**Kick-off: camera glider with GPS**

We sell online to people who want to fly from the pilot's seat but have never built an aircraft. They need a ready-to-fly radio-controlled motor glider of 1 m span, with a forward-looking camera and a GPS autopilot that can bring it home. It is thrown by hand and lands on mown grass. We plan 30,000 a year.

Too many of our large models come back damaged in transit or abandoned after the first broken part, so please treat the carton and the first bad landing as normal use.

Targets:
- Length under 850 mm. The carton may be 1.2 m long at most, and must survive a 1 m drop.
- Ready to fly at 500 g or less.
- 24 minutes of mixed flying on our existing pack: two cells, 7.4 V, 1,300 mAh, 15C, 70 x 34 x 14 mm, 65 g.
- Trimmed glide no faster than 45 km/h, so that a beginner can throw and land it.
- A 5 g pull-out from a 70 km/h dive, at full mass.
- A clear forward view of at least 100 degrees, recorded at 1080p. Live picture and control out to 1 km, with our existing 5.8 GHz and 2.4 GHz ground equipment.
- A motor fault must leave the steering working. Unplugging the pack must stop everything.
- Full-throttle climbs in air from 0 to 40 °C.
- The owner changes the battery and the propeller, and packs the aircraft for the car, without tools.

It should retail near $299. That leaves about $120 for the aircraft at the factory gate, without the ground equipment. Camera, radios and GPS will take much of that, so the airframe has to be cheap to make and quick to put together.

Processes and suppliers are open. Please come back with a layout, the loads worked through, and an honest list of what still needs testing.

---

## What half a kilogram and a 65 g pack allow

The pack holds 7.4 V x 1.3 Ah = 9.6 Wh. Spread over 0.4 h that is 24 W, so I budget a mean draw of 23 W for motor and electronics together.

One metre of span with a chord of 130 mm at the root and 106 mm at 400 mm out gives about 0.11 m² of wing. I set the wing at 2 degrees and the tailplane at 0, for a lift coefficient near 0.55. At the full 500 g (4.9 N) the glide speed is √(2 x 4.9 / (1.225 x 0.11 x 0.55)) = 11.5 m/s, or 41 km/h.

The 5 g pull-out puts 12.3 N on each half wing. Acting about 215 mm out, it bends the middle with 2.6 N·m. In the 70 km/h dive the air's pressure is 230 Pa, which sizes the steering.

## Keeping the propeller out of the picture and the grass

| Choice | Taken | Rejected, and why |
|---|---|---|
| Propeller | Pusher on a pylon behind the wing | In the nose, it turns in front of the lens. Its 63.5 mm radius would also hit the ground, as the nose's centre is only 32 mm up |
| Airframe | Hollow bead foam with spars | 1 mm plastic skins on both faces of the wing: 0.22 m² x 1 mm x 1.05 g/cm³ = 230 g. Solid foam of 150 g/l: about 165 g |
| Wing | One piece, removable | A fixed wing needs a carton 1 m by 0.75 m. Two halves leave the 2.6 N·m joint to the owner |
| Wing fastening | Two snap pins | Screws need a tool |
| Hinges | Polyester film in a shallow rebate | A flexing foam web would be far thinner than the 3 mm that beads fill well |

The motor's axis stands 128.5 mm above the belly, so the 127 mm propeller clears the boom by about 10 mm. The high thrust line pushes the nose down when the throttle opens. A tilt of 4 degrees takes off a little of that; the elevator must do the rest. Whether its 7 mm of throw is enough for a full-throttle launch has still to be worked out.

The motor draws 8 A for 0.02 N·m, and the speed controller limits it to 12 A. The pack gives 19.5 A and the red power plugs bear 15 A. The propeller has a left-hand thread, so the drive tightens it and a hand can undo it.

## A wing that unclips and still carries 5 g

Each half has a carbon tube, 5 mm outside, 4 mm inside and 320 mm long. An aluminium tube of 6.5 x 0.7 mm, bent to the dihedral, joins them.

- Joiner: 2.6 N·m / 16.7 mm³ = 156 MPa, against a yield near 275 MPa.
- Spar at the joiner's end: 12.3 N x 185 mm / 7.25 mm³ = 314 MPa. The tube's supplier must confirm this.

The wing's two split pins drop into nylon sockets in the hull, 76 mm apart. Square barbs catch underneath, and fingers pinch them free through holes of 16 x 40 mm in the belly. If 0.4 kg hangs below the wing, the pins share 20 N at 5 g.

The speed controller sits in the pylon, close to the motor. The price is six plugs to undo whenever the wing comes off: power, throttle, two servos and two lights. Loops in the leads let the wing rise far enough to reach them.

## Four surfaces from one set of hardware

The cost aim decides this: one servo type, one horn and one clevis serve all four surfaces, and only the hole, the arm, the rod with any guide and the length of the hinge differ. Load is pressure times area, acting at half the chord. I count half the servo's 0.08 N·m as continuous.

| Surface | Throw at edge | Hinge needs | Servo gives |
|---|---|---|---|
| Aileron | 13 mm up, 10 down | 0.012 N·m | 0.033 N·m |
| Elevator | 7 mm each way | 0.012 N·m | 0.067 N·m |
| Rudder | 8 mm each way | 0.010 N·m | 0.107 N·m |

The tail servos sit in the wing bay, because weight in the tail would need more weight in the nose. Their 1 mm rods are long: a free run of 310 mm buckles at π² x 190,000 x 0.049 / 310² = 0.96 N, and the elevator needs 1.2 N. It therefore runs in a nylon guide. The rudder's rod needs only 0.6 N but would buckle in a jam, so it gets one too.

## Nose weight, air and aerials

The pack stands on edge in the nose, about 200 mm ahead of the intended balance point, 50 mm behind the wing's leading edge. It lifts out by a tab once the canopy is unclipped. Recorder and video transmitter stand on either side of it.

Cooling air has a path from the belly vents, under a foam bridge, through the bay and up the pylon's shaft to the motor.

The GPS sits under the foam fin, far from the motor leads. The video antenna stands upright behind the battery, and the control antenna leaves through the belly and runs 45 mm aft along it.

On the speed controller, the 5 V converter comes before the motor's fuse. A blown fuse leaves servos and radio powered.

## What 30,000 a year asks of each piece

| Pieces | Material | Process | What it asks |
|---|---|---|---|
| Hull, tail deck, wing and its panels, fin, control surfaces | Bead foam | Steam moulding | Trailing edges of 3.1 mm, drafted bays |
| Canopy, nose cap, belly tray, motor housing, controller case, fin clips | ABS | Injection moulding | Shells of 1 to 1.2 mm |
| Motor mount, propeller, horns | PA6-GF30 | Injection moulding | Brass insert in the propeller |
| Wing pins and sockets, clip plates, backplates, clevises | PA6 | Injection moulding | Snaps that flex |
| Lens cap | HDPE | Injection moulding | Slit gripping ring |
| Hinges | PET film, 0.05 mm | Die cutting | Flat strips |
| Pad under the flight controller | Foam tape | Die cutting | A flat outline |
| Spar joiner | Aluminium 6061-T6 | Tube bending | One bend |
| Pushrods | Stainless spring steel 301 | Wire bending | Wide curves in the guides |
| Boards | FR4 | Etched and reflowed | |

Bought: motor, servos, camera, pack, spars, guides, antennas, plugs, screws and small fittings.

## Closing the boom only once

1. Sockets, tail servos and guides go into the open hull. The GPS lead is plugged in and laid in the boom, then the tail deck is glued on.
2. Elevator, fin and rudder follow, with their rods.
3. Belly tray, nose with camera, boards and controller go in.
4. The wing gets its spars, servos and leads before its panels close it, then the motor on its mount.
5. Wing leads are plugged in and the wing is pressed home. Motor housing, propeller, battery and canopy finish it.

For service, the fin unclips over the GPS, and the housing lifts off over the motor's screws. Servos are glued in; changing one means cutting it out. One stripped gear could then ground the aircraft for good, which misses the aim that a first broken part shouldn't end its life. Before release every servo must be made to come out, lead and all, without cutting the foam. Still to be worked out are a holder that grips a servo in foam without glue, and a way out for the wing servos' leads, which lie behind glued panels. The model doesn't have this yet.

## Verdicts

| Target | Verdict |
|---|---|
| 1 m span, under 850 mm long | Met: 1,000 and about 752 mm |
| Carton up to 1.2 m | Met: the longest piece is the 1,000 mm wing |
| 1 m carton drop, grass landings | To be tested. First the carton's padding must be drawn, and the load of a wingtip strike worked out, as the pins' square barbs don't let go |
| Flying on after the first broken part | Missed for the servos: a stripped one has to be cut out. Nose cap, belly tray, tail deck and speed controller are glued in too; each needs a joint that opens or a repair the owner can do |
| 500 g | Not shown yet: the budget is 391 g. The hollow foam may bring it to about 450 g; to be weighed with glue, leads and fitted boards |
| 24 minutes | Missed at the budgeted draw: 23 W x 0.4 h = 9.2 Wh of 9.6 leaves only 4% in reserve. With the usual fifth left in the cells, 7.7 Wh / 23 W gives 20 minutes. The mean draw must come down to 19 W, and be tested in flight |
| Glide under 45 km/h | 41 km/h at 500 g by calculation; to be flown |
| 5 g pull-out | Joiner holds by calculation; spar, wing pins, glue and foam to be tested |
| 100 degree view, 1080p | View met by the 120 degree lens, which keeps about 105 across a 16:9 picture even if measured corner to corner; recording to be tested, as the recorder's firmware is still to be written |
| GPS return home | To be tested; the flight controller's firmware is still to be written |
| 1 km radio range | To be tested; the radio stages still need tuning. Control is weakest straight ahead and astern, along its antenna; if it drops out there, that antenna must stand upright like the video one |
| Steering after a motor fault | To be tested with a shorted motor: the converter lies ahead of the fuse, but the pack sags until the fuse blows |
| Stop by unplugging | Met: one pack feeds everything |
| 0 to 40 °C | To be tested at full throttle |
| No tools | Met for battery and propeller. The wing's pins are pinched by hand, but its two light plugs are only 4 mm wide; to be tested with bare fingers |
| $120 | Not costed, nor is the assembly timed; both are due before moulds are ordered. Foam mouldings, shared linkage parts and snaps serve it |

Two more weak spots stay. Linkage play of 0.05 mm at each end lets a surface move by about 0.6 degrees. If one flutters in a 70 km/h dive, the holes in arm and horn must be made tighter. The joiner's bend is the other: at a radius of 30 mm its outer side would stretch by 11%, close to what this temper bears, and a crack there would fold the wing in flight. The radius is therefore 60 mm, which brings the stretch down to 3.25 / 60 = 5.4%. First samples still need a crack check.

design.py (build123d, millimetres) builds the pieces and their assembly, and ends with product, the parts list, where each made piece names the folder of its shop programs. Its other words: bodies: what moves as one, the first standing still; joins: how the copies of a body hold; joints: a tree, each at 0 in the pose drawn; loops: pins that close a linkage; cables: drawn only; order: each copy with the way it comes from, and how far; show: about six seconds of the product at work; beside: lies by the product; bends: pressed aside as the other moves; yearly: how many are made in a year; spec: the ratings, loads, sizes and flows of such a product; drives: what moves each axis; tools: tool points with their payload; balances: it walks, flies, swims or balances. Part 1 of 3:

FILE: design.py
import math
from bisect import bisect
from functools import cache
from itertools import accumulate

from build123d import *


# A foam motor glider with a nose camera, a GPS autopilot and a pusher propeller.
# x runs to the aircraft's left, y aft from the nose, z up. Belly and tail skid lie on the floor.

# ---------------------------------------------------------------- skin
# Body rows: y, half width, keel, crown, widest line, fullness above it, fullness below it.
FUSELAGE = [
    (-6, 16.5, 16, 49, 33, 2, 2), (4, 18.5, 13.5, 56, 35, 2, 2), (19, 20.5, 11, 65.5, 38, 2, 2.1), (40, 23.5, 8.5, 73.5, 41, 2, 2.2),
    (70, 26, 6.5, 80.5, 45, 2, 2.3), (125, 28.5, 4, 92, 51, 2, 2.2), (175, 29, 2, 100, 52, 2.1, 2.1), (228, 28, 0.5, 104, 52, 2.1, 2),
    (260, 26.5, 0, 102, 52, 2.1, 2), (315, 23.5, 2, 85, 51, 2.1, 2.1), (365, 20, 4.5, 65, 44, 2.1, 2.2), (430, 16, 6.5, 48, 31, 2.1, 2.2),
    (505, 13.5, 8.5, 43.5, 24, 2.2, 2.2), (555, 13, 8.5, 41, 23.5, 2.2, 2.2), (595, 13, 4, 40, 23, 2.3, 2.2), (630, 13, 0, 38.5, 20, 2.5, 2.2),
    (660, 13, 0, 37.5, 14.5, 2.8, 2.2), (690, 12, 4.5, 35.5, 13.5, 2.8, 2.2), (712, 8, 8.5, 30, 13.5, 2.6, 2), (722, 5, 10.5, 24, 14, 2.4, 2)]
# The saddle is the wing's middle: it sits on the fuselage and rises into the pylon.
SADDLE = [
    (175, 29, 20, 100, 52, 2.1, 2.3), (200, 28.7, 20, 102.5, 52, 2.1, 2.3), (228, 28, 20, 105.5, 52, 2.2, 2.3), (260, 26.5, 20, 111.5, 52, 2.5, 2.3),
    (291, 24.8, 20, 124.5, 51.5, 2.7, 2.3), (324, 22.8, 20, 139, 50, 3.2, 2.3), (344, 21.4, 20, 144.5, 48, 3.8, 2.3),
    (355, 19.8, 20, 145.5, 46, 4, 2.3), (364, 16.5, 20, 144, 45, 4, 2.3), (369, 11.5, 20, 141, 44, 4, 2.3), (371.5, 5, 20, 136, 44, 4, 2.3)]
CREASE = 2  # degrees that the sides lean in from the widest line, where the moulds part
# Canopy rows: y, half width, sill, crown, slope of the ledge beside it.
CANOPY = [(20, 4, 64, 66.5, 0), (23, 8, 63.5, 68, 0), (30, 12.5, 62, 70.5, 10), (49, 18, 59, 76, 25), (85, 23, 55.5, 84.5, 38), (120, 24.5, 58.5, 92, 42),
          (160, 22.5, 70, 99, 42), (194, 15.5, 88, 102.5, 30), (212, 10.5, 99.5, 104.3, 5), (234, 8.5, 104, 107, 0), (250, 7, 106.7, 109.5, 0),
          (260, 5, 109, 111.7, 0), (264, 2.5, 110.3, 112.7, 0)]
# Motor housing rows: y, crown, fullness. Its foot follows the pylon.
HOUSING = [(291.5, 126, 2), (305, 132, 2.1), (324, 139.5, 2.3), (344, 145, 2.5), (360, 144, 2.6)]
# Surface rows: place along the span, leading edge, trailing edge, height of the chord, thickness.
WING = [(0, 228, 358, 75, 16), (160, 233, 353, 85, 14.5), (340, 238, 347, 96.5, 13), (400, 240, 346, 100.5, 12), (425, 243, 345, 103.5, 11),
        (450, 249, 344, 110, 9.5), (470, 258, 340, 119.5, 7.5), (486, 271, 331, 129.5, 5.5), (496, 284, 318, 136, 4), (500, 294, 308, 138.5, 3.2)]
WING_ROOT = (214, 367, 30, 19)  # the root fillet's outline on the body: front, rear, rise, drop
WING_FOIL = (0.022, 2, 292)  # camber, incidence, and the y about which the chord is inclined
TAILPLANE = [(0, 647, 750, 23, 7), (33, 655, 750, 23, 6.6), (86, 670, 750, 23, 5.8), (110, 679, 749, 23, 5.4), (127, 690, 746, 23, 4.8),
             (139, 702, 740, 23, 4.2), (145, 712, 733, 23, 3.6), (147.5, 719, 727, 23, 3.2)]
TAIL_ROOT = (634, 750, 9, 2)
TAIL_FOIL = (0, 0, 730)  # 2 degrees under the wing: with the elevator neutral it glides at about 11 m/s, a lift coefficient of 0.55
FIN = [(24, 590, 750, 0, 22), (32, 586, 749, 0, 19.5), (40, 589, 748.5, 0, 14.5), (48, 594, 748, 0, 11), (75, 611, 746, 0, 8.4), (105, 633, 743, 0, 7),
       (130, 654, 741, 0, 6), (139, 664, 740, 0, 5.2), (143.5, 677, 740, 0, 4)]
FIN_FOIL = (0, 0, 0)
EDGE = 3.1  # thickness of the trailing edges: thinner ones do not fill with beads
CHORD = [(1 - math.cos(math.pi * k / 10)) / 2 for k in range(11)]
ROUND_FOIL = [(u, 1) for u in CHORD[:0:-1]] + [(u, -1) for u in CHORD]

# ---------------------------------------------------------------- seams, as (y, z)
SEAT_Z = 52.5
WING_SEAT = [(183, 100), (228, SEAT_Z), (345, SEAT_Z), (390, 62.5)]
DECK_FRONT, SEAM_RISE = 362, 0.8  # the tail deck lies on the boom, just above the widest line
FIN_SEAM = [(588, 49), (626, 34), (717, 28)]
FIN_HEEL = 716
FIN_KEELS, KEEL_T = [(626, 25.5, 15), (709, 11.5, 10.5)], 8  # y, length and depth of the keels that take the fin's side load into the deck
TRAY_RIM, TRAY_END = [(0, 22.5), (122, 14.5)], 122
PYLON_TOP, PYLON_SLOPE = (291, 124), 10
NOSE_SEAM, NOSE_SEAM_TILT = (16, 36), 18
WALL, FOAM_DRAFT, DRAFT = 1, 1.5, 1
CORNER = WALL / 2  # radius of inside corners and of the ribs' roots
SHUT_OFF = 3.5  # degrees that a window's edges lean, where the mould's halves shut on each other
GATE_ROOM = 0.6  # left free in front of a gate, for its vestige

# ---------------------------------------------------------------- nose and camera
NOSE_CENTRE, NOSE_TILT = (0, 0.5, 32), 8
NOSE_R, DISH_R, DISH_DEPTH, LENS_D = 17, 14, 3.2, 16
NOSE_SLOTS = [(12.4, 0, 60), (12.4, 125, 44), (12.4, -125, 44), (10.2, 128, 34), (10.2, -128, 34)]  # radius, angle from the top, length in degrees
SLOT_W, LAMP_R, LAMP_D = 1, 10.6, 3
CAMERA_DEPTH, CAMERA_BOARD, CAMERA_SCREWS = 13, (27, 16, 1), 11.3
TAPPING_D, PILOT_D, BOSS_D = 2.2, 1.75, 4.4

# ---------------------------------------------------------------- bays
SKIN, WING_TOP, HULL_WALL, HULL_FLOOR, RIB_T = 3.1, 3.6, 4, 3.6, 3.8
# Bay rows: y, half width at the widest line, fullness.
COCKPIT = [(38, 13.8, 2.6), (50, 16.2, 2.6), (60, 18.2, 2.6), (85, 21.2, 2.5), (120, 22.8, 2.4), (160, 20.5, 2.9), (180, 16.8, 3.6), (196, 12.6, 4.5)]
BAY = [(197, 16, 3.2), (208, 20.8, 2.4), (220, 23.4, 2.1), (232, 23.8, 2), (260, 22.5, 2), (315, 19.5, 2.1), (345, 17.4, 2.2), (379, 14.8, 2.2)]
COCKPIT_Y, BAY_Y, LEAD_GAP, LEAD_SILL = (42, 193), (200, 375), 18, 38  # the leads cross the frame between them in a notch
CAMERA_ROOF, BATTERY_BAY = 46.5, 18
BATTERY, BATTERY_Y, BATTERY_Z = (14, 70, 34), 77.5, 14.5  # on edge between the boards, it lifts straight out; two 18 x 65 cells fit in its place
BATTERY_PAD, BATTERY_PAD_Y, BATTERY_RIBS = (12, 34, 2), 75, (-5.25, 0, 5.25)  # hook and loop, on three ribs
PULL_TAB, PULL_TAB_Y = (12, 0.3, 20, 18), 55  # a finger loop that peels the pack off its pad: width, thickness, length stuck to each side, height over the pack
BOARD_FRAME_Y, BOARD_FRAME_Z, AIR_ARCH = (115, 120.7), (32, 48), 12  # a foam bridge, slotted for the boards' rear edges; cooling air passes under it
BOOM_CELLS, SKID_CELL = [(380, 427), (431, 492), (496, 552), (556, 604)], (608, 688)  # the bulkheads between them carry the rod guides
BAY_FLOOR, CASE_RIBS, SERVO_RIBS, SERVO_RIB_T = 26, (263, 293), (330.5, 349.5), 7.5
SOCKET_Y, PILLAR_D, PILLAR_TOP = (240, 316), 18, 38
SOCKET_D, SOCKET_BORE, SOCKET_Z, SOCKET_FLANGE = 11, 8, 13, (15, 22, 1.5)
PINCH_HOLE = (16, 40)  # a fingertip of 15 mm fits on each side of the catch, from below
PIN_FLANGE, PIN_T, PIN_PLAY, BARB = (24, 7.4, 1.6), 3.6, 0.15, 0.6
PIN_CHEEK = (12, 1.1, 0.6)  # two cheeks lap the saddle's bulkhead and bite into it: height, thickness, tooth
PIN_SLOT, PIN_PRONG, PIN_TIP, PIN_LASH = 3.6, 16, 8, 0.2
VENTS = [(-7.5, 62, 5), (-3, 58, 10), (3, 58, 10), (7.5, 62, 5), (-7.5, 84, 10), (-3, 84, 10), (3, 84, 10), (7.5, 84, 10), (-3, 102, 10), (3, 102, 10)]  # x, y, length
VENT_W = 1.5
RACK_Y, RACK_X, RACK_TOP, RACK_BACK, RACK_Z = (70, 114), 11, 24, 33, 19  # the boards stand in two notched ribs, their bare backs to the battery

# ---------------------------------------------------------------- clips of canopy, fin and motor housing
CLIP_PLATE, CLIP_HOLE = (8, 12, 1.4), (3.3, 4.3)
CLIP_W, CLIP_TIP, CLIP_FLEX, CLIP_RAMP = 3, 2.8, 6.2, 58  # the barbs' ramps lean so many degrees from the pull
CANOPY_PRONGS, FIN_PRONGS = (2.3, 0.5), (2.1, 0.55)  # slot and barb: a clip lets go at about 10 and 15 N
CANOPY_CLIPS = [(31, 55), (239, 98)]  # y, top of the plate
HOUSING_CLIP = (308, 114)
FIN_CLIP_Y, FIN_CLIP_FLANGE, FIN_CLIP_DROP = (648, 694), (7, 11, 1.2), 7.5
GRIP_Y = 196  # the finger grip on the canopy
SILL_NOTCH = (109, 3, 1.5)  # y, length and depth of the fingernail notch under each of its edges

# ---------------------------------------------------------------- wing
SPAR_D, SPAR_BORE, SPAR_L, SPAR_START, SPAR_Y, SPAR_Z, SPAR_RISE = 5, 4, 320, 4, 266, 78.5, 3.5  # a straight tube in each half, rising by degrees
JOINER_D, JOINER_WALL, JOINER_L, JOINER_BEND, JOINER_PLUG = 6.5, 0.7, 30, 60, 7  # each leg's length, the bend's radius, and the mould's plugs
PANEL = [(31, 236), (390, 246.5), (427, 251.5), (427, 315), (350, 324), (345, 315), (157, 321), (152, 333), (31, 338)]  # closes the hollow from below
PANEL_PLAY, LEDGE, GLUE = 0.6, 3.5, 0.1  # if the panel shrinks 0.3% more or less than the wing, it still drops in and laps the ledge by 1.7 or more
RIB_X, RIB_Y, SERVO_BLOCK = (92, 150, 258, 320, 378), (230, 299), (186, 211, 271, 304)
SADDLE_ROOF, BULKHEAD = [(196, 79), (213, 94.5), (230, 98.5), (264, 105.5), (291, 118.5), (305, 117.8), (372, 105.6)], 4.6
SADDLE_END, KEEL_BLOCK = 365, (353, 91)  # the pylon is solid behind that y and above that z, round the motor mount's keel
LIGHT, LIGHT_X, LIGHT_Y, LIGHT_SINK = (100, 8, 0.6), 280, 292, 2.4
LEAD_Y, LEAD_W, LEAD_TOP = 306, 4, 81.5  # the leads leave the hollow wing through a slit in the saddle
ESC, ESC_Y, ESC_Z, ESC_RIB = (36, 30, 1), 339, 60, 8  # upright in the pylon, between two slotted ribs; put in from below
AIR_SHAFT = (20, 22, 338)  # width, length and y of the hole for cooling air and motor leads
BULLET, BULLET_PITCH, BULLET_Z = (3, 11, 5), 4.5, 121.5  # 2 mm plugs of the motor, upright in the shaft's front wall: sleeve, lengths of socket and plug
HOUSING_VENTS = (2.7, 324, 1.2, 11)  # x, y, width, length

# ---------------------------------------------------------------- motor and propeller
MOTOR_AT, MOTOR_TILT = (0, 358, 128.5), 4
MOTOR_D, MOTOR_L, MOTOR_BASE, MOTOR_PCD, SHAFT_D = 23, 20, (19, 4), 12, 3
MOUNT_R, MOUNT_L, FIREWALL, PILOT = (15.5, 14.2), 11, 2, (21, 1.4)
CHIN, CHIN_CORNER = 15.7, (3, 8.5)  # the mount's underside below the shaft, and its corners at front and rear
MOUNT_WALL, MOUNT_KEEL, HOUSING_BARB = 1.4, (16, 18, 1.8), 0.6  # the keel stands in the pylon: width, depth, thickness at its tip
BASE_NOTCH, AIR_SLOT, WIRE_WINDOW = (4.6, 5), (7.4, 5, 2.6), (8, 6.8, 12.4)  # width and inner radius; radius, length and width; width and both radii
PROP_D, PROP_PITCH, PROP_AT, PROP_TURN = 127, 76, 28, 10
HUB_D, HUB_Z, HUB_THREAD, BLADE_LAND = 7.5, (-5, 3, 10), 6, 0.8
HUB_INSERT = (4, 8, 7)  # moulded in: diameter, length, depth of its thread
BLADE = [(2, 7, 3), (6, 8, 2.5), (11, 11, 1.9), (17, 17, 1.7), (28, 15.5, 1.5), (42, 12, 1.4), (55, 8, 1.2), (61, 5.5, 1.1), (PROP_D / 2, 2.5, 1.05)]  # radius, chord, thickness
BLADE_RADII = (2, 3.5, 5, 6.5, 8, 9.5, 11, 13, 15, 17, 20, 24, 28, 35, 42, 49, 55, 58, 61, PROP_D / 2)  # its sections close up inboard, so that the root runs into the hub without a waist
BLADE_FILLET = 0.6  # between blade and hub

# ---------------------------------------------------------------- control surfaces and linkages
AILERON_X, AILERON_CHORD, AILERON_HORN_X = (159, 342), 24, 207
ELEVATOR_Y, ELEVATOR_HORN_X, ELEVATOR_TAPE = 730, -14, 125
RUDDER_HINGE, RUDDER_HORN_Z, RUDDER_TAPE = [(717, 46), (711, 143.5)], 52, (14, 80)  # (y, z) of its ends; the tape's ends from the horn
RUDDER_HORN_TURN = 15
THROW = {"aileron": (-10, 13), "elevator": (-7, 7), "rudder": (-8, 8)}  # mm at the trailing edge
GROOVE = {"aileron": 34, "elevator": 24, "rudder": 18}  # degrees by which the V leans away from the hinge
HINGE_GAP, END_GAP, TAPE_W, TAPE_T, TAPE_SINK, TAPE_CORNER = 1.6, 1, 12, 0.05, 0.3, 1
HORN_BASE, HORN_T, HORN_BACK, HORN_LEAD, HORN_HOLES, HORN_GRIP = (9, 8, 1), 1.8, 11, 9, (7, 10, 13), 3.1
BACKPLATE = 8  # square, as thick as the horn's base
TONGUE, STAKE = (2.8, 5.4), (0.5, 0.6)  # the tongue's head reaches so far over the backplate, and is so high
PIN_D, CLEVIS_L, CLEVIS_FORK, CLEVIS_GAP, CLEVIS_LEG, CLEVIS_H = 1.6, 19, 12, 2.2, 1.2, 3.8
PIN_NECK, PIN_HEAD, CLEVIS_OPEN = 1.45, 0.6, 6.5  # the pin's head snaps through the second leg; each leg is moulded open by so many degrees
KEEPER, KEEPER_AT = (4, 0.5), -7.5  # length and wall of the sleeve that holds the legs shut, and its place
LINK_PLAY = 0.05  # of the wire in its arm and of the pin in its horn: together 0.6 degrees at the surface
ROD_D, ROD_PITCH, ROD_THREAD, ROD_GRIP = 1, 0.25, 8, 6
ROD_R, Z_BEND, Z_TAIL = 2, 2.7, 4.5
ROD_SWEEP = 120  # radius of a tail rod's curves: even pushed straight in its guide, it stays at 800 MPa and springs back
GUIDE_D, GUIDE_BORE, GUIDE_Y = 2.4, 1.4, {"elevator": (372, 686), "rudder": (372, 655)}
ELEVATOR_EXIT = 672  # where the slit in the skid's wall begins
SERVO, SERVO_LUG, SERVO_AXIS, SERVO_NECK = (8.6, 20, 17), 3.5, 5, 4.2  # a 5 g servo; its axis lies 5 from one end
ARM_T, ARM_HOLE, WING_ARM, TAIL_ARM = 1.4, ROD_D + LINK_PLAY, 12, 6
WING_SERVO_AT = (-35, 4.9)  # ahead of the hinge and above it
TAIL_SERVO_AT = (8.8, 335, 42)
ROD_CORNER = {"elevator": (-3, 645, 13), "rudder": (-5, 570, 28)}  # a tail rod's first curve
ROD_AIM, ROD_LEAD = {"elevator": (-3, 682, 12), "rudder": (-11, 659, 32)}, {"elevator": 33, "rudder": 63}  # where its clevis points, and how far its second curve lies from the horn

# ---------------------------------------------------------------- electronics
CASE, CASE_WALL, CASE_Y, CASE_SPLIT, PAD_T, PAD_CORNER = (46, 30, 11.2), 1.2, 278, 7.2, 1, 2
CASE_CORNER = CASE_WALL / 2  # radius between floor and walls, inside
CONTROLLER, CASE_SCREWS = (42.6, 26.6, 1), [(-17.8, -9.8), (17.8, 9.8)]
HEADER_AT, PITCH, SERVO_PLUG = (14.5, -3.5), 2.54, (7.8, 2.5, 14)  # five servo plugs, three pins at 2.54 mm
PLUG_KEY = 1  # a rib on the plug's signal end, for a notch in the lid
CASE_RESTS, ANTENNA_NOTCH = [(-18.5, 10.5), (8, -11)], -11.5
HEADER_ORDER = ["left aileron", "rudder", "throttle", "elevator", "right aileron"]
SOCKETS = {  # JST SH sockets on the boards: x, y, pins, and for one that lies flat the angle of its mouth
    "controller": {"GPS": (10.7, 9, 4), "left light": (3.7, 9, 2), "right light": (-2.3, 9, 2), "battery": (-8.8, 9, 3), "video": (-16.3, 9, 4)},
    "recorder": {"controller": (20.2, 15.5, 4, 90), "transmitter": (12.2, 15.5, 4, 90), "camera": (-20, -3, 5, 180), "lamp": (-20, -10.8, 2, 180)},
    "transmitter": {"input": (20, 8, 4, 90)}, "GPS": {"lead": (7.5, -3.6, 4)}}
PIN_WORDS = {2: "Two", 3: "Three", 4: "Four", 5: "Five"}
SH_SOCKET = (2, 2.9, 4.25)  # JST SH, 1 mm pitch: length beyond its pins, depth, height
RECORDER, TRANSMITTER, RACK_MIDDLE = (50, 41, 1.2), (50, 26, 1), 92
GPS, GPS_Y, GPS_Z, PATCH = (26, 15, 0.8), 670, 22.5, (15, 15, 4)
GPS_RUN, GPS_HOLE = [(10, 350, 43), (7.6, 430, 28), (6, 505, 21), (6, 612, 19)], (5.5, 8.5)  # its lead in the boom, and the hole that passes its plug
ANTENNA_AT, ANTENNA_D, ANTENNA_L = (12, 307), 2.4, 45  # the control antenna leaves through the belly
DIPOLE, DIPOLE_AT, DIPOLE_POST = (4, 12, 1.2, 13), (-15, 150, 40), (11, 34)  # the video antenna stands upright in a post: sleeve and whip; its feed; the post's diameter and top
POWER_PLUG, POWER_POLES = (10.2, 9, 5.2), 5  # XT30: red two-pin plugs that bear the motor's peak current
POWER_PLUGS_AT = [(0, BOARD_FRAME_Y[1] - 0.5, BOARD_FRAME_Z[1]), (-3, 202, LEAD_SILL)]  # the battery's stands behind the bridge, the wing's lies on the frame

# ---------------------------------------------------------------- what lies beside it
CAP_AT, CAP_D, CAP_H, CAP_NOTCH = (-37, 61), 25, 7, (14, 1.6)
CAP_GRIP, CAP_SKIRT = 0.2, 1.6  # the ring is so much a side smaller than the lens, and so much longer than the skirt
CAP_SLITS = (6, 1.2)  # they part the ring into springy fingers, which let go at about 6 N
LANYARD = [(-23, 110), (-85, 130)]


# ================================================================ lofts and cutters
UPRIGHT = (Align.CENTER, Align.CENTER, Align.MIN)


def tan(degrees):
    return math.tan(math.radians(degrees))


def between(rows, at):
    """The row at that place, on curves through the given rows that never overshoot them."""
    rates = [[(v - u) / (b[0] - a[0]) for u, v in zip(a, b)] for a, b in zip(rows, rows[1:])]
    slopes = [rates[0], *([2 * p * q / (p + q) if p * q > 0 else 0 for p, q in zip(a, b)] for a, b in zip(rates, rates[1:])), rates[-1]]
    k = min(max(bisect([r[0] for r in rows], at) - 1, 0), len(rows) - 2)
    h = rows[k + 1][0] - rows[k][0]
    t = (at - rows[k][0]) / h
    return [(1 + 2 * t) * (1 - t) ** 2 * a + t * (1 - t) ** 2 * h * p + t * t * (3 - 2 * t) * b + t * t * (t - 1) * h * q
            for a, b, p, q in zip(rows[k], rows[k + 1], slopes[k], slopes[k + 1])]


def stations(rows, count, start=None, end=None):
    """Rows at steps that close up where the outline turns fast."""
    start, end = rows[0][0] if start is None else start, rows[-1][0] if end is None else end
    fine = [between(rows, start + (end - start) * k / 300) for k in range(301)]
    run = [0, *accumulate(math.hypot(b[0] - a[0], 1.5 * max(abs(v - u) for u, v in zip(a[1:4], b[1:4]))) for a, b in zip(fine, fine[1:]))]
    spots = [(min(bisect(run, s := run[-1] * k / (count - 1)) - 1, 299), s) for k in range(count)]
    return [between(rows, fine[i][0] + (end - start) / 300 * (s - run[i]) / (run[i + 1] - run[i])) for i, s in spots]


def arch(y, half, base, high, power):
    """Half a body section at y: from its widest line at z = base, up or down by high."""
    lean = min(tan(CREASE) * abs(high), 0.3 * half)
    turns = [k * math.pi / 400 for k in range(401)]
    rise = [abs(math.sin(t)) ** (2 / power) if 0 < k < 400 else 0 for k, t in enumerate(turns)]
    fine = [Vector((half - lean * r) * math.copysign(abs(math.cos(t)) ** (2 / power), math.cos(t)), y, base + high * r) for t, r in zip(turns, rise)]
    run = [0, *accumulate(math.hypot((b.X - a.X) / half, (b.Z - a.Z) / high) for a, b in zip(fine, fine[1:]))]
    spots = [(bisect(run, s := run[-1] * k / 12) - 1, s) for k in range(1, 12)]
    points = [fine[0], *(fine[i] + (fine[i + 1] - fine[i]) * ((s - run[i]) / (run[i + 1] - run[i])) for i, s in spots), fine[-1]]
    return Edge.make_spline(points, [Vector(-lean, 0, way * high) * (run[-1] / 12) for way in (1, -1)], parameters=list(range(13)), scale=False)


def inward(rows, row, column, wall):
    """How far a column moves, so that the wall is as thick where the outline slopes."""
    return wall * math.hypot(1, between(rows, row[0] + 0.5)[column] - between(rows, row[0] - 0.5)[column])


def body(rows, count, start=None, end=None, wall=0):
    """A closed body along y; with wall, the room inside it."""
    sections = []
    for row in stations(rows, count, start, end):
        y, half, keel, crown, mid, above, below = row
        half, keel, crown = half - inward(rows, row, 1, wall), keel + inward(rows, row, 2, wall), crown - inward(rows, row, 3, wall)
        sections.append(Wire([arch(y, half, mid, crown - mid, above), arch(y, half, mid, keel - mid, below)]))
    return Solid.make_loft(sections)


def hood(rows, count, start=None, end=None, wall=0):
    """A cover along y through rows of y, half width, rim, crown, fullness; with wall, the room inside it, which reaches past the rim."""
    sections = []
    for row in stations(rows, count, start, end):
        y, half, rim, crown, power = row
        half, rim, crown = half - inward(rows, row, 1, wall), rim - 0.5 * bool(wall), crown - inward(rows, row, 3, wall)
        sections.append(Wire([arch(y, half, rim, crown - rim, power), Edge.make_line((-half, y, rim), (half, y, rim))]))
    return Solid.make_loft(sections)


def tub(rows, ends):
    """A bay in the hull, open upward. Its floor follows the keel, and its ends are drafted."""
    sections = []
    for y, half, power in stations(rows, 16):
        _, _, keel, _, mid, *_ = between(FUSELAGE, y)
        mouth = half + 60 * tan(FOAM_DRAFT)
        walls = Wire.make_polygon([(-half, y, mid), (-mouth, y, mid + 60), (mouth, y, mid + 60), (half, y, mid)], close=False)
        sections.append(Wire([arch(y, half, mid, keel + HULL_FLOOR - mid, power), *walls.edges()]))
    return Solid.make_loft(sections) & pocket(flat(0, sum(ends) / 2, 0), 70, ends[1] - ends[0], 98, draft=1)


def side_of(rows, y, z):
    """Half the body's width at that place."""
    if y > rows[-1][0]:
        return 0
    _, half, keel, crown, mid, above, below = between(rows, y)
    high, power = (crown - mid, above) if z > mid else (mid - keel, below)
    r = min(abs(z - mid) / high, 1)
    return (half - tan(CREASE) * high * r) * (1 - r ** power) ** (1 / power)


def on_foil(row, section, u, way):
    """A point of the upper (way 1) or lower (-1) face, at the fraction u of the chord."""
    (x, front, rear, z, thick), (camber, incidence, pivot) = row, section
    y = front + u * (rear - front)
    half = 5 * (thick - 0.3 * EDGE) * (0.2969 * u ** 0.5 - 0.126 * u - 0.3516 * u ** 2 + 0.2843 * u ** 3 - 0.1036 * u ** 4) + u * EDGE / 2
    bow = 42 * camber * thick * u * (1 - u) ** 1.4
    return Vector(x, y, z + bow + way * half - (y - pivot) * tan(incidence))


def underside(rows, section, x, y):
    row = between(rows, abs(x))
    return Vector(x, y, on_foil(row, section, (y - row[1]) / (row[2] - row[1]), -1).Z)


def foil(row, section):
    return [on_foil(row, section, u, way) for u, way in ROUND_FOIL]


def covering(sections):
    """The faces round a row of sections, each from the upper trailing edge round the nose to the lower; and the edges at each end."""
    usual = foil((0, 0, 100, 0, 12), FIN_FOIL)
    pace = [0, *accumulate((b - a).length ** 0.5 for a, b in zip(usual, usual[1:]))]
    skin = Shell.make_loft([Wire(Edge.make_spline(points, parameters=pace)) for points in sections]).face()
    upper, lower = (min(skin.edges(), key=lambda e: e.distance_to(sections[len(sections) // 2][k])) for k in (0, -1))
    trailing = Face.make_surface_from_curves(upper, lower.reversed())
    ends = [[min(skin.edges(), key=lambda e: e.distance_to(points[len(CHORD) - 1])), min(trailing.edges(), key=lambda e: e.distance_to((points[0] + points[-1]) / 2))]
            for points in (sections[0], sections[-1])]
    return [skin, trailing], *ends


def spanned(rows, section, root, hull, blend, count):
    """A wing from tip to tip. Inboard of x = blend it flares into the hull's side."""
    front, rear, rise, drop = root
    plain, inner = foil(between(rows, blend), section), foil(between(rows, blend / 2), section)
    nose, tail = inner[len(CHORD) - 1].Z, (inner[0].Z + inner[-1].Z) / 2
    flare = []
    for (u, way), start, p in zip(ROUND_FOIL, plain, inner):
        chord = nose + u * (tail - nose)
        swell = 2 * (u * (1 - u)) ** 0.5 if rear > rows[0][2] else 2.9 * u ** 0.5 * max(0.8 - u, 0) ** 0.9  # it fades out before a hinge
        y, z = front + u * (rear - front), chord + way * max(swell * (rise if way > 0 else drop), abs(p.Z - chord))
        corner = Vector(max(side_of(hull, p.Y, p.Z) - 0.3, 4), p.Y, p.Z)
        flare.append((start, corner, Vector(max(min(side_of(hull, y, z) - 1.8, corner.X - 1.5), 2), y, z)))
    sections = [[a * (1 - t) ** 2 + b * 2 * t * (1 - t) + c * t * t for a, b, c in flare] for t in (1, 0.85, 0.7, 0.55, 0.4, 0.2)]
    sections += [foil(row, section) for row in (between(rows, blend), between(rows, blend + 12), *stations(rows, count, blend + 28))]
    faces, buried, tip = covering(sections)
    faces.append(Face(Wire(tip)))
    middle = [Face.make_surface_from_curves(e, e.mirror(Plane.YZ)) for e in buried]
    return Solid(Shell([*faces, *(f.mirror(Plane.YZ) for f in faces), *middle])).fix()


def across(line, to_z, half=600, curved=False):
    """All that lies between a line in the side view and the height to_z."""
    points = [Vector(-half, y, z) for y, z in line]
    back = [points[-1], Vector(-half, line[-1][0], to_z), Vector(-half, line[0][0], to_z), points[0]]
    front = [Edge.make_spline(points)] if curved else Wire.make_polygon(points, close=False).edges()
    return Solid.extrude(Face(Wire([*front, *Wire.make_polygon(back, close=False).edges()])), (2 * half, 0, 0))


def slab(plane, low, high, size=200):
    """All that lies between two heights over a plane."""
    return Solid.make_box(size, size, high - low, Plane(plane.from_local_coords((-size / 2, -size / 2, low)), plane.x_dir, plane.z_dir))


def flat(x, y, z, up=1):
    return Plane((x, y, z), (1, 0, 0), (0, 0, up))


def pocket(floor, width, length, depth, radius=2, draft=FOAM_DRAFT):
    """A drafted pocket that opens along its floor's z."""
    wider = depth * tan(draft)
    with BuildPart() as room:
        with BuildSketch():
            Rectangle(width + 2 * wider, length + 2 * wider)
        extrude(amount=depth, taper=draft)
        fillet(room.edges().group_by(Axis.Z)[1], min(radius, min(width, length) / 2 - 0.1))
    return floor.offset(depth).location * Rot(0, 180, 0) * room.part


def prism(plan, inset, z, height):
    """A drafted block that narrows upward from its plan at z, less the inset."""
    with BuildPart() as block:
        with BuildSketch(Plane.XY.offset(z)):
            Polygon(*plan, align=None)
            if inset:
                offset(amount=-inset, kind=Kind.INTERSECTION)
        extrude(amount=height, taper=1)
    return block.part


def cross_rib(y, thick, top):
    """A drafted wall across the hull, from its top down."""
    return pocket(flat(0, y, top, -1), 70, thick, top + 1, 0.5, 1)


def groove(line, width, depth, way):
    """A groove with a round bottom about a line of straights, open toward way."""
    line, way = [Vector(p) for p in line], Vector(way)
    runs = [(b - a).normalized() for a, b in zip(line, line[1:])]
    sections = []
    for at, before, after in zip(line, [runs[0], *runs], [*runs, runs[-1]]):
        side = way.cross(before + after).normalized()
        rim, mouth = side * (width / 2), side * (width / 2 + depth * tan(FOAM_DRAFT))
        walls = Wire.make_polygon([at + rim, at + mouth + way * depth, at - mouth + way * depth, at - rim], close=False)
        sections.append(Wire([Edge.make_three_point_arc(at - rim, at - way * (width / 2), at + rim), *walls.edges()]))
    return Solid.make_loft(sections, ruled=True)


def bent(corners, radius):
    """A line through the corners, rounded by one radius or by one for each."""
    with BuildLine() as line:
        FilletPolyline(*corners, radius=radius) if len(corners) > 2 else Line(*corners)
    return line.wire()


def swept(path, diameter, bore=0):
    with BuildPart() as rod:
        with BuildSketch(Plane(path @ 0, z_dir=path % 0)):
            Circle(diameter / 2)
            if bore:
                Circle(bore / 2, mode=Mode.SUBTRACT)
        sweep(path=path)
    return rod.part


def wire(corners, diameter, radius, bore=0):
    return swept(bent(corners, radius), diameter, bore)


def within(frame, shape):
    """The shape in the coordinates of that frame."""
    return frame.location.inverse() * shape


def level(line, y):
    """The height of a line of straights at y."""
    (y0, z0), (y1, z1) = next(pair for pair in zip(line, line[1:]) if y <= pair[1][0])
    return z0 + (z1 - z0) * (y - y0) / (y1 - y0)


# ================================================================ frames
def tilted(origin, degrees):
    """A frame whose z points aft and rises by that angle; its y points down."""
    return Plane(origin, (1, 0, 0), (0, 1, tan(degrees)))


def hinge_frame(start, end, aft, station):
    """x along the hinge, y aft along the taped face, z toward the V-groove; the origin is at the horn."""
    normal = (end - start).cross(aft).normalized()
    return Plane(start + (end - start) * station + normal * TAPE_SINK, end - start, normal)


def aileron_frame(side):
    inner, outer = (underside(WING, WING_FOIL, side * x, between(WING, x)[2] - AILERON_CHORD) for x in AILERON_X)
    aft = underside(WING, WING_FOIL, inner.X, inner.Y + TAPE_W / 2) - underside(WING, WING_FOIL, inner.X, inner.Y - TAPE_W / 2)
    station = (AILERON_HORN_X - AILERON_X[0]) / (AILERON_X[1] - AILERON_X[0])
    return hinge_frame(inner, outer, aft, station) if side > 0 else hinge_frame(outer, inner, aft, 1 - station)


def elevator_frame():
    ahead, hinge, behind = (underside(TAILPLANE, TAIL_FOIL, ELEVATOR_TAPE, ELEVATOR_Y + k * TAPE_W / 2) for k in (-1, 0, 1))
    return hinge_frame(hinge - (2 * ELEVATOR_TAPE, 0, 0), hinge, behind - ahead, 0.5 + ELEVATOR_HORN_X / ELEVATOR_TAPE / 2)


def rudder_frame():
    def left_face(z, back=0):
        y = level([(z, y) for y, z in RUDDER_HINGE], z) + back
        return Vector(-underside(FIN, FIN_FOIL, z, y).Z, y, z)
    top = RUDDER_HORN_Z + RUDDER_TAPE[1]
    return hinge_frame(left_face(RUDDER_HORN_Z), left_face(top), left_face(top, TAPE_W / 2) - left_face(top, -TAPE_W / 2), 0)


def fin_seat(y):
    (y0, z0), (y1, z1) = FIN_SEAM[1:]
    return Plane((0, y, level(FIN_SEAM, y)), (1, 0, 0), (0, z0 - z1, y1 - y0))


def light_frame(side):
    """The light strip's back; z points down, x outboard."""
    inner, outer = (underside(WING, WING_FOIL, side * (LIGHT_X + k * LIGHT[0] / 2), LIGHT_Y) for k in (-1, 1))
    return Plane((inner + outer) / 2 + (0, 0, LIGHT_SINK), outer - inner, (outer - inner).cross(Vector(0, -side, 0)))


def wing_servo_frame(side):
    """On the arm's middle plane; z along the output shaft, y forward along the case."""
    frame = AILERON_FRAME[side]
    return Plane(frame.from_local_coords((-side * Z_BEND, *WING_SERVO_AT)), frame.z_dir * side, frame.x_dir * side)


def horn_frame(frame, turn=None):
    """Where a horn bears on its surface: on the taped face, or turned by that angle on the other."""
    if turn is None:
        return Plane(frame.from_local_coords((0, HORN_BACK, 0)), -frame.x_dir, -frame.z_dir)
    blade = frame.x_dir.rotate(Axis((0, 0, 0), frame.z_dir), -turn)
    return Plane(frame.from_local_coords((HORN_LEAD * math.sin(math.radians(turn)), HORN_BACK, HORN_GRIP)), blade, frame.z_dir)


NOSE_FRAME = tilted(NOSE_CENTRE, NOSE_TILT)
NOSE_BACK = tilted((0, *NOSE_SEAM), NOSE_SEAM_TILT)
MOTOR_FRAME = tilted(MOTOR_AT, MOTOR_TILT)
PYLON_FRAME = Plane((0, *PYLON_TOP), (1, 0, 0), (0, tan(PYLON_SLOPE), 1))
CHIN_FRAME = Plane(MOTOR_FRAME.from_local_coords((0, CHIN + 0.1, 0)), (1, 0, 0), -MOTOR_FRAME.y_dir)
HOUSING_CLIP_FRAME = Plane((0, *HOUSING_CLIP), (1, 0, 0), -MOTOR_FRAME.y_dir)  # the housing slides down the firewall
SPAR_FRAME = flat(0, SPAR_Y, SPAR_Z)
CASE_FRAME = Plane((0, CASE_Y, BAY_FLOOR + PAD_T), (0, 1, 0), (0, 0, 1))
AILERON_FRAME = {side: aileron_frame(side) for side in (1, -1)}
ELEVATOR_FRAME, RUDDER_FRAME = elevator_frame(), rudder_frame()
AILERON_SPAN = (AILERON_X[0] - AILERON_HORN_X, AILERON_X[1] - AILERON_HORN_X)
ELEVATOR_TAPE_SPAN = (-ELEVATOR_TAPE - ELEVATOR_HORN_X, ELEVATOR_TAPE - ELEVATOR_HORN_X)
AILERON_TAPE_SPAN = (AILERON_SPAN[0] + 3, AILERON_SPAN[1] - 3)
RUDDER_SPAN = (RUDDER_HINGE[0][1] - RUDDER_HORN_Z, 120)
HORNS = {"left aileron": horn_frame(AILERON_FRAME[1]), "right aileron": horn_frame(AILERON_FRAME[-1]),
         "elevator": horn_frame(ELEVATOR_FRAME), "rudder": horn_frame(RUDDER_FRAME, RUDDER_HORN_TURN)}
HORN_PIN = {name: frame.from_local_coords((0, -HORN_LEAD, HORN_HOLES[2 if name == "rudder" else 1])) for name, frame in HORNS.items()}
SERVOS = {"left aileron": wing_servo_frame(1), "right aileron": wing_servo_frame(-1),
          "elevator": flat(-TAIL_SERVO_AT[0], *TAIL_SERVO_AT[1:]), "rudder": flat(*TAIL_SERVO_AT)}
ARM_WAY = {"left aileron": -AILERON_FRAME[1].z_dir, "right aileron": -AILERON_FRAME[-1].z_dir, "elevator": Vector(1, 0, 0), "rudder": Vector(-1, 0, 0)}
ARM_PIN = {name: frame.origin + ARM_WAY[name] * (WING_ARM if "aileron" in name else TAIL_ARM) for name, frame in SERVOS.items()}
ROD_START = {name: ARM_PIN[name] + frame.z_dir * Z_BEND for name, frame in SERVOS.items()}


def clevis_frame(name):
    """z along the pin, x the way the rod comes."""
    before = Vector(ROD_AIM.get(name, ROD_START[name]))
    pin, way = HORNS[name].x_dir, HORN_PIN[name] - before
    return Plane(HORN_PIN[name], way - pin * way.dot(pin), pin)


CLEVISES = {name: clevis_frame(name) for name in HORNS}


def rod_line(name):
    """The corners of a pushrod, from the tail of its Z-bend to its end in the clevis."""
    run = [Vector(ROD_CORNER[name]), CLEVISES[name].from_local_coords((-ROD_LEAD[name], 0, 0))] if name in ROD_CORNER else []
    run += [CLEVISES[name].from_local_coords((ROD_GRIP - CLEVIS_L, 0, 0))]
    up, way = SERVOS[name].z_dir, run[0] - ROD_START[name]
    under = ARM_PIN[name] - up * Z_BEND
    return [under - (way - up * way.dot(up)).normalized() * Z_TAIL, under, ROD_START[name], *run]


def rod_radii(name):
    return [ROD_R, ROD_R] + [ROD_SWEEP, ROD_SWEEP] * (name in ROD_CORNER)


def rod_frame(name):
    line = rod_line(name)
    return Plane(ARM_PIN[name], line[1] - line[0], SERVOS[name].z_dir)


def on_line(line, y):
    a, b = next(pair for pair in zip(line, line[1:]) if y <= pair[1].Y)
    return a + (b - a) * ((y - a.Y) / (b.Y - a.Y))


def guide_tube(name):
    """It follows its rod's curves."""
    run = bent(rod_line(name)[2:], ROD_SWEEP)
    return swept(run.trim(*(min((k / 400 for k in range(401)), key=lambda u: abs((run @ u).Y - y)) for y in GUIDE_Y[name])), GUIDE_D, GUIDE_BORE)


# ================================================================ the skin
@cache
def fuselage_skin(wall=0):
    return body(FUSELAGE, 14, FUSELAGE[0][0], TRAY_END + 20, wall) if wall else body(FUSELAGE, 46)


@cache
def wing_skin():
    return spanned(WING, WING_FOIL, WING_ROOT, SADDLE, 52, 30)


@cache
def below_wing(way, rise):
    """All below the left wing's upper (way 1) or lower (-1) face, raised by so much."""
    fractions, sections = (0.03, 0.06, 0.12, 0.2, 0.3, 0.45, 0.6, 0.75, 0.9), []
    for row in stations(WING, 18, PANEL[0][0] - 8, PANEL[2][0] + 8):
        face = [on_foil(row, WING_FOIL, u, way) + (0, 0, rise) for u in fractions]
        walls = Wire.make_polygon([face[-1], (row[0], face[-1].Y, 40), (row[0], face[0].Y, 40), face[0]], close=False)
        sections.append(Wire([Edge.make_spline(face, parameters=fractions), *walls.edges()]))
    return Solid.make_loft(sections)


@cache
def tailplane_skin():
    return spanned(TAILPLANE, TAIL_FOIL, TAIL_ROOT, FUSELAGE, 30, 14)


@cache
def fin_skin():
    faces, root, tip = covering([[Vector(p.Z, p.Y, p.X) for p in foil(row, FIN_FOIL)] for row in stations(FIN, 24)])
    return Solid(Shell([*faces, Face(Wire(root)), Face(Wire(tip))])).fix()


@cache
def canopy_skin(wall=0):
    rows = [(*row[:4], 1.9) for row in CANOPY]
    return hood(rows, 24, CANOPY[1][0] + 1, CANOPY[10][0], wall) if wall else hood(rows, 32)


@cache
def housing_skin(wall=0):
    rows = []
    for y, crown, power in stations(HOUSING, 40):
        rim = PYLON_TOP[1] - (y - PYLON_TOP[0]) * tan(PYLON_SLOPE)
        rows.append((y, side_of(SADDLE, y, rim) + 0.2, rim, crown, power))
    return hood(rows, 14, rows[0][0] + 5 * wall / WALL, None, wall)


@cache
def sill():
    """All above the ledge that the canopy lies on."""
    sections = []
    for y, half, rim, crown, slope in stations(CANOPY, 32, CANOPY[0][0] - 0.4, CANOPY[-1][0] + 0.4):
        side = [(half + 0.3, y, rim - 0.1), (half + 12, y, rim - 0.2 - 12 * tan(slope)), (half + 12, y, crown + 10)]
        sections.append(Wire.make_polygon([*side, *((-x, y, z) for x, y, z in side[::-1])]))
    return Solid.make_loft(sections)


def deck_line(rise=SEAM_RISE, start=DECK_FRONT):
    end = FUSELAGE[-1][0]
    return [(y, between(FUSELAGE, min(y, end))[4] + rise) for y in range(start, end + 45, 12)]


def above_seat():
    return across(WING_SEAT, 200)


def above_deck():
    return across(deck_line(), 200, curved=True)


def above_fin_seam():
    return across(FIN_SEAM, 200, 60)


def under_tray_rim():
    return across(TRAY_RIM, -20)


@cache
def tail_skin():
    """Boom, tailplane and fin as one shape, less the room of elevator and rudder."""
    with BuildPart() as tail:
        add(fuselage_skin())
        add(above_deck(), mode=Mode.INTERSECT)
        add(tailplane_skin() & above_deck())
        add(fin_skin() - across([(FIN_HEEL, RUDDER_HORN_Z), (760, RUDDER_HORN_Z)], 0))
        add(hinge_bay(ELEVATOR_FRAME, (-200, 200), ELEVATOR_TAPE_SPAN, 12), mode=Mode.SUBTRACT)
        add(hinge_bay(RUDDER_FRAME, RUDDER_SPAN, RUDDER_TAPE, 12), mode=Mode.SUBTRACT)
    return tail.part


def hinge_bay(frame, span, tape, depth):
    """What a control surface takes out of its wing, with the rebate for the hinge film."""
    with BuildPart() as room:
        with BuildSketch(Plane.YZ.offset(span[0] - END_GAP)):
            Polygon((-HINGE_GAP / 2, -depth), (60, -depth), (60, depth), (-HINGE_GAP / 2 - depth * tan(8), depth), (-HINGE_GAP / 2, 0), align=None)
        extrude(amount=span[1] - span[0] + 2 * END_GAP)
        add(tape_rebate(tape))
    return frame.location * room.part


def tape_rebate(tape):
    return Solid.make_box(tape[1] - tape[0] + 1, TAPE_W + 0.6, 4, Plane((tape[0] - 0.5, -TAPE_W / 2 - 0.3, -4)))


# ================================================================ foam pieces (EPO bead foam)
def clip_room(top):
    """The recess of a clip plate whose top face lies on that plane, and the room under it for the barbs."""
    return [pocket(top.offset(-CLIP_PLATE[2]), CLIP_PLATE[0] + 0.1, CLIP_PLATE[1] + 0.1, 25, 1), pocket(top.offset(-CLIP_PLATE[2] - CLIP_TIP - 1), 4.5, 7, 5, 1)]


def gps_lead_line():
    return [Vector(p) for p in GPS_RUN]


def boom_grooves(up):
    """The grooves for rod guides and GPS lead: open upward in the fuselage, downward in the deck."""
    rudder, elevator = rod_line("rudder")[2:], rod_line("elevator")[2:]
    lines = [[on_line(rudder, 350), rudder[1], on_line(rudder, 622)], [on_line(elevator, 350), on_line(elevator, SKID_CELL[0] + 4)],
             [(on_line(rudder, y) + on_line(elevator, y)) / 2 for y in (350, BOOM_CELLS[1][0] + 10)]]  # side by side, they share one groove
    return [groove(line, GUIDE_D + 0.1, 22, (0, 0, up)) for line in lines + [gps_lead_line()] * (up > 0)]


@cache
def boom_cells(up):
    """The hollows of the boom, drafted to open upward in the fuselage and downward in the deck."""
    inside = body(FUSELAGE, 22, BOOM_CELLS[0][0] - 8, SKID_CELL[1] + 5, SKIN)
    return [inside & pocket(flat(0, (front + rear) / 2, 32 - 33 * up, up), 40, rear - front - 1, 66, draft=1) for front, rear in BOOM_CELLS + [SKID_CELL] * (up > 0)]


def rudder_exit(way=(0, 0, 1)):
    """The rudder rod's guide comes out in a notch at the fin's root."""
    rudder = rod_line("rudder")[2:]
    end, out = rudder[2] + (rudder[2] - rudder[1]).normalized() * 8, Vector(-2.6, 0, 0)
    return groove([on_line(rudder, 617), end], GUIDE_D + 0.4, 8, way) + groove([on_line(rudder, 617.5) + out, end + out], GUIDE_D + 1.4, 8, way)

@cache
def fuselage_bays():
    """All that opens upward in the fuselage, round its ribs and pillars"""
    with BuildPart() as bays:
        add(tub(BAY, BAY_Y))
        for y in SOCKET_Y:
            add(pocket(flat(0, y, SOCKET_Z + SOCKET_FLANGE[2] + SKIN, -1), PINCH_HOLE[0] + 2 * SKIN, PINCH_HOLE[1] + 2 * SKIN, 20, 6), mode=Mode.SUBTRACT)
            add(cross_rib(y, HULL_WALL, PILLAR_TOP), mode=Mode.SUBTRACT)
            with Locations((0, y, SOCKET_Z)):
                Cone(PILLAR_D / 2 + 0.5, PILLAR_D / 2, PILLAR_TOP - SOCKET_Z, align=UPRIGHT, mode=Mode.SUBTRACT)
        for y, thick in (*((y, RIB_T) for y in CASE_RIBS), *((y, SERVO_RIB_T) for y in SERVO_RIBS)):
            add(cross_rib(y, thick, BAY_FLOOR), mode=Mode.SUBTRACT)
        add(pocket(flat(ANTENNA_AT[0] + 3, ANTENNA_AT[1] + 2, BAY_FLOOR, -1), 16, 14, BAY_FLOOR, 1), mode=Mode.SUBTRACT)
        for name in ("elevator", "rudder"):
            floor = SERVOS[name].offset(-SERVO_NECK - SERVO[2])
            add(pocket(floor.shift_origin(floor.origin + (0, SERVO[1] / 2 - SERVO_AXIS, 0)), SERVO[0] + 0.1, SERVO[1] + 0.1, 14, 0.6))
        add(pocket(flat(0, (COCKPIT_Y[1] + BAY_Y[0]) / 2, LEAD_SILL), LEAD_GAP, 16, 58, 2))
        camera_window = slab(Plane((0, COCKPIT_Y[0] - 0.5, CAMERA_ROOF), (1, 0, 0), (0, -1, -tan(SHUT_OFF))), 0, 20)
        add(tub(COCKPIT, COCKPIT_Y) - camera_window - cross_rib(sum(BOARD_FRAME_Y) / 2, BOARD_FRAME_Y[1] - BOARD_FRAME_Y[0] - 1.2, BOARD_FRAME_Z[1]))
        (sleeve, sleeve_length, whip, whip_length), (post, top) = DIPOLE, DIPOLE_POST
        with Locations((*DIPOLE_AT[:2], 0)):
            Cone(post / 2 + top * tan(FOAM_DRAFT), post / 2, top, align=UPRIGHT, mode=Mode.SUBTRACT)
        seat = DIPOLE_AT[2] - sleeve_length
        tip = seat - whip_length - 0.5
        add(Pos(*DIPOLE_AT[:2]) * turned([(0, tip), (whip / 2 + 0.5, tip), (whip / 2 + 0.8, seat), (sleeve / 2 + 0.02, seat), (sleeve / 2 + 0.15, top + 1), (0, top + 1)]))
        for way, board in ((1, RECORDER), (-1, TRANSMITTER)):
            add(pocket(flat(way * RACK_X, RACK_MIDDLE + board[0] / 2 - 2, RACK_Z - 0.5), board[2] + 0.1, 4.4, 32, 0.3, 0.6))
    return bays.part


def behind_air_arch():
    """All behind the face that leans from the arch's roof down to the end of the belly's opening."""
    return slab(Plane((0, BOARD_FRAME_Y[1] - 0.25, BOARD_FRAME_Z[0]), (1, 0, 0), (0, 1, tan(SHUT_OFF))), 0, 50)


def air_arch():
    """The way of the cooling air under the bridge"""
    front, rear = BOARD_FRAME_Y
    return pocket(flat(0, (front + rear) / 2, BOARD_FRAME_Z[0], -1), AIR_ARCH, rear - front + 4, BOARD_FRAME_Z[0] - TRAY_RIM[1][1] + 1, 1, SHUT_OFF) - behind_air_arch()


@cache
def belly_openings():
    """All that opens downward in the fuselage"""
    with BuildPart() as openings:
        add(pocket(flat(0, COCKPIT_Y[0] / 2 + 7, CAMERA_ROOF, -1), CAMERA_BOARD[0] + 1, COCKPIT_Y[0] + 10, 50, 3, 1))
        add(air_arch())
        for y in SOCKET_Y:
            add(pocket(flat(0, y, SOCKET_Z + SOCKET_FLANGE[2], -1), *PINCH_HOLE, 20, 5))
            with Locations((0, y, SOCKET_Z)):
                Cone(SOCKET_D / 2 + 0.3, SOCKET_D / 2 + 0.05, PILLAR_TOP - SOCKET_Z + 1, align=UPRIGHT)
        with Locations((*ANTENNA_AT, -5)):
            Cone(ANTENNA_D / 2 + 0.4, ANTENNA_D / 2, BAY_FLOOR + 6, align=UPRIGHT)
    return openings.part


def elevator_exit():
    """The elevator rod's guide leaves through the skid's wall, under the tailplane."""
    bend, out = rod_line("elevator")[3:5]
    floor, (front, rear) = on_line([bend, out], GUIDE_Y["elevator"][1]) - (0, 0, GUIDE_D / 2 + 0.1), (ELEVATOR_EXIT, SKID_CELL[1])
    return groove([bend, out + (out - bend).normalized() * 4], GUIDE_D + 0.2, 15, (0, 0, 1)) + pocket(flat(floor.X, (front + rear) / 2, floor.Z), 7, rear - front, 8, 0.5)


def sill_notches():
    y, length, depth = SILL_NOTCH
    _, half, rim, *_ = between(CANOPY, y)
    return [pocket(flat(way * half, y, rim - depth), 8, length, 4, 1) for way in (1, -1)]


def make_fuselage():
    with BuildPart() as fuselage:
        add(fuselage_skin())
        add(slab(NOSE_BACK, -50, 0), mode=Mode.SUBTRACT)
        add(fuselage_skin(WALL + 0.1) & slab(NOSE_BACK, -3, 2))  # the nose cap's spigot
        add([under_tray_rim(), above_seat(), above_deck()], mode=Mode.SUBTRACT)
        add(sill(), mode=Mode.SUBTRACT)
        add(fuselage_bays(), mode=Mode.SUBTRACT)
        add(belly_openings(), mode=Mode.SUBTRACT)
        for cutter in (*clip_room(flat(0, *CANOPY_CLIPS[0])), *boom_cells(1), *boom_grooves(1), elevator_exit(), *sill_notches()):
            add(cutter, mode=Mode.SUBTRACT)
    return fuselage.part


def fin_keels(play=0):
    return [pocket(fin_seat(y).offset(-depth - play), KEEL_T + 2 * play, length + 2 * play, level(FIN_SEAM, y - length / 2) - fin_seat(y).origin.Z + depth + 1.5, 1, DRAFT)
            for y, length, depth in FIN_KEELS]


def fin_bays():
    """What the fin covers: the GPS bay, the slots of its keels and the rooms of its clips"""
    along, aside, _ = SOCKETS["GPS"]["lead"]
    rooms = [pocket(flat(0, GPS_Y, GPS_Z), GPS[1] + 0.1, GPS[0] + 0.2, 15, 1, 0.6), pocket(flat(0, GPS_Y, GPS_Z - 3.5), GPS[1] - 1.5, GPS[0] - 2, 5, 1),
             pocket(flat(-aside, GPS_Y - along, GPS_Z - 9), *GPS_HOLE, 7, 1), *fin_keels(0.05)]
    return rooms + [room for y in FIN_CLIP_Y for room in clip_room(fin_seat(y).offset(-FIN_CLIP_DROP))]


def make_tail_deck():
    """The top of the boom with the tailplane."""
    with BuildPart() as deck:
        add(tail_skin())
        add(above_fin_seam(), mode=Mode.SUBTRACT)
        add(above_seat(), mode=Mode.SUBTRACT)
        for cutter in (*boom_cells(-1), *boom_grooves(-1), rudder_exit(), *fin_bays()):
            add(cutter, mode=Mode.SUBTRACT)
    return deck.part


def make_fin():
    with BuildPart() as fin:
        add(tail_skin())
        add(above_fin_seam(), mode=Mode.INTERSECT)
        add(rudder_exit((-1, 0, 0)), mode=Mode.SUBTRACT)
        add(fin_keels())
    return fin.part


def on_spar(side, length):
    """A point of the spar's axis, so far from the middle."""
    return SPAR_FRAME.origin + Vector(side, 0, tan(SPAR_RISE)).normalized() * length


def joiner_corners(length=JOINER_L):
    return [on_spar(-1, length), SPAR_FRAME.origin, on_spar(1, length)]


@cache
def joiner_room():
    """The joiner with the plugs that close its ends in the mould."""
    return wire(joiner_corners(JOINER_L + JOINER_PLUG), JOINER_D, JOINER_BEND) - wing_hollow() - wing_hollow().mirror(Plane.YZ)


def servo_pockets():
    """The rooms of the left wing's servo, its lugs and its arm, open downward"""
    frame, (back, up) = AILERON_FRAME[1], WING_SERVO_AT
    top, middle, roof = -Z_BEND - SERVO_NECK, back + SERVO_AXIS - SERVO[1] / 2, up + SERVO[0] / 2

    def under(u, v, w):
        return Plane(frame.from_local_coords((u, v, w)), frame.x_dir, -frame.z_dir)
    return [pocket(under(top - SERVO[2] / 2, middle, roof), SERVO[2] + 0.1, SERVO[1] + 0.1, 14, 0.6, 4),
            pocket(under(top - 3.5, middle, roof - 0.5), 1.6, SERVO[1] + 2 * SERVO_LUG + 0.4, 13, 0.6, 4),
            pocket(under(top + 2.5, back, roof - 0.3), 8, 13, 13, 1, 4)]


def light_window():
    return pocket(light_frame(1).offset(-1.5), LIGHT[0] - 0.1, LIGHT[1] - 0.1, 8, 0.2, 4.5)


@cache
def wing_hollow():
    """The left wing's hollow round its ribs, with the rebate of its panel and the spar's groove"""
    x0, x1, y0, y1 = SERVO_BLOCK
    with BuildPart() as hollow:
        add(prism(PANEL, LEDGE, SEAT_Z, 70))
        add(below_wing(1, -WING_TOP), mode=Mode.INTERSECT)
        for x, y, width, length in (*((x, sum(RIB_Y) / 2, RIB_T, RIB_Y[1] - RIB_Y[0]) for x in RIB_X), ((x0 + x1) / 2, (y0 + y1) / 2, x1 - x0, y1 - y0)):
            add(pocket(flat(x, y, underside(WING, WING_FOIL, x, SPAR_Y).Z - 2), width, length, 25, 0.5), mode=Mode.SUBTRACT)
        add(prism(PANEL, 0, SEAT_Z, 70) & below_wing(-1, SKIN + GLUE))
        add(groove([on_spar(1, RIB_X[0] - 10), on_spar(1, SPAR_START + SPAR_L + 2)], SPAR_D + 0.1, 5, (0, 0, -1)))
    return hollow.part


@cache
def saddle_hollow():
    """What opens downward in the saddle and the pylon, between the bulkheads of pins and joiner"""
    with BuildPart() as hollow:
        add(body(SADDLE, 14, SADDLE_ROOF[0][0] - 2, SADDLE_END, HULL_WALL))
        add(across(SADDLE_ROOF, SEAT_Z - 8), mode=Mode.INTERSECT)
        for y, z, width, length in (*((y, SEAT_Z - 10, 70, BULKHEAD) for y in SOCKET_Y), (SPAR_Y, SPAR_Z - JOINER_D / 2 - SKIN, 70, JOINER_D + 2 * SKIN),
                                    *((y, top - 8.5, CLIP_PLATE[0] + 2 * SKIN, CLIP_PLATE[1] + 2 * SKIN) for y, top in (CANOPY_CLIPS[1], HOUSING_CLIP)),
                                    (KEEL_BLOCK[0] + 10, KEEL_BLOCK[1], 70, 20),
                                    (ESC_Y - ESC[0] / 2 - 1, ESC_Z + 10, ESC_RIB, 6), (ESC_Y + ESC[0] / 2 + 5, ESC_Z + 2, ESC_RIB, 13)):
            add(pocket(flat(0, y, z), width, length, 85, 1, 1), mode=Mode.SUBTRACT)
        add(pocket(flat(0, ESC_Y, ESC_Z + ESC[1], -1), ESC[2] + 0.1, ESC[0] + 0.2, ESC_Z + ESC[1] - SEAT_Z + 2, 0.3, 0.6))
        add(pocket(flat(0, LEAD_Y, LEAD_TOP, -1), 2 * (PANEL[0][0] + LEDGE + 3), LEAD_W, LEAD_TOP - SEAT_Z + 2, 1))
        add(pocket(flat(0, SPAR_Y, SPAR_Z - 1, -1), 8, JOINER_D + 1, 8, 1))  # the mould carries the joiner here
        for y in SOCKET_Y:
            add(pocket(flat(0, y, SEAT_Z + PIN_FLANGE[2], -1), PIN_FLANGE[0] + 0.4, PIN_FLANGE[1] + 0.4, 5, 0.5))
    return hollow.part


def mount_keel(play=0, short=0):
    """The motor mount's blade, in the motor's frame. Its front lies in the firewall's plane, and its back stands upright in the pylon."""
    width, depth, tip = MOUNT_KEEL
    sections = []
    for y, more in ((CHIN - 0.5, depth + 0.5), (CHIN + depth + play - short, short)):
        half, front, back = width / 2 + play + more * tan(3), -FIREWALL - play, tip - FIREWALL + play + more * tan(MOTOR_TILT + 1)
        sections.append(Wire.make_polygon([(-half, y, front), (half, y, front), (half - 0.1, y, back), (0.1 - half, y, back)]))
    return Solid.make_loft(sections)


def bullet_places():
    """Where each plug of the motor meets its socket."""
    return [Vector(k * BULLET_PITCH, AIR_SHAFT[2] - AIR_SHAFT[1] / 2 - 0.3, BULLET_Z) for k in (-1, 0, 1)]


def pylon_pockets():
    """What opens upward: the air shaft with the seats of the motor's sockets, the slot of the motor mount, and the rooms of two clips"""
    seats = [Solid.make_cylinder(BULLET[0] / 2 + 0.03, BULLET[1] + 5, Plane(at - (0, 0, BULLET[1] + 1))) for at in bullet_places()]
    return [pocket(flat(0, AIR_SHAFT[2], ESC_Z + ESC[1] + 10), *AIR_SHAFT[:2], 30, 3), *seats, MOTOR_FRAME.location * mount_keel(0.08),
            *clip_room(flat(0, *CANOPY_CLIPS[1])), *clip_room(HOUSING_CLIP_FRAME)]
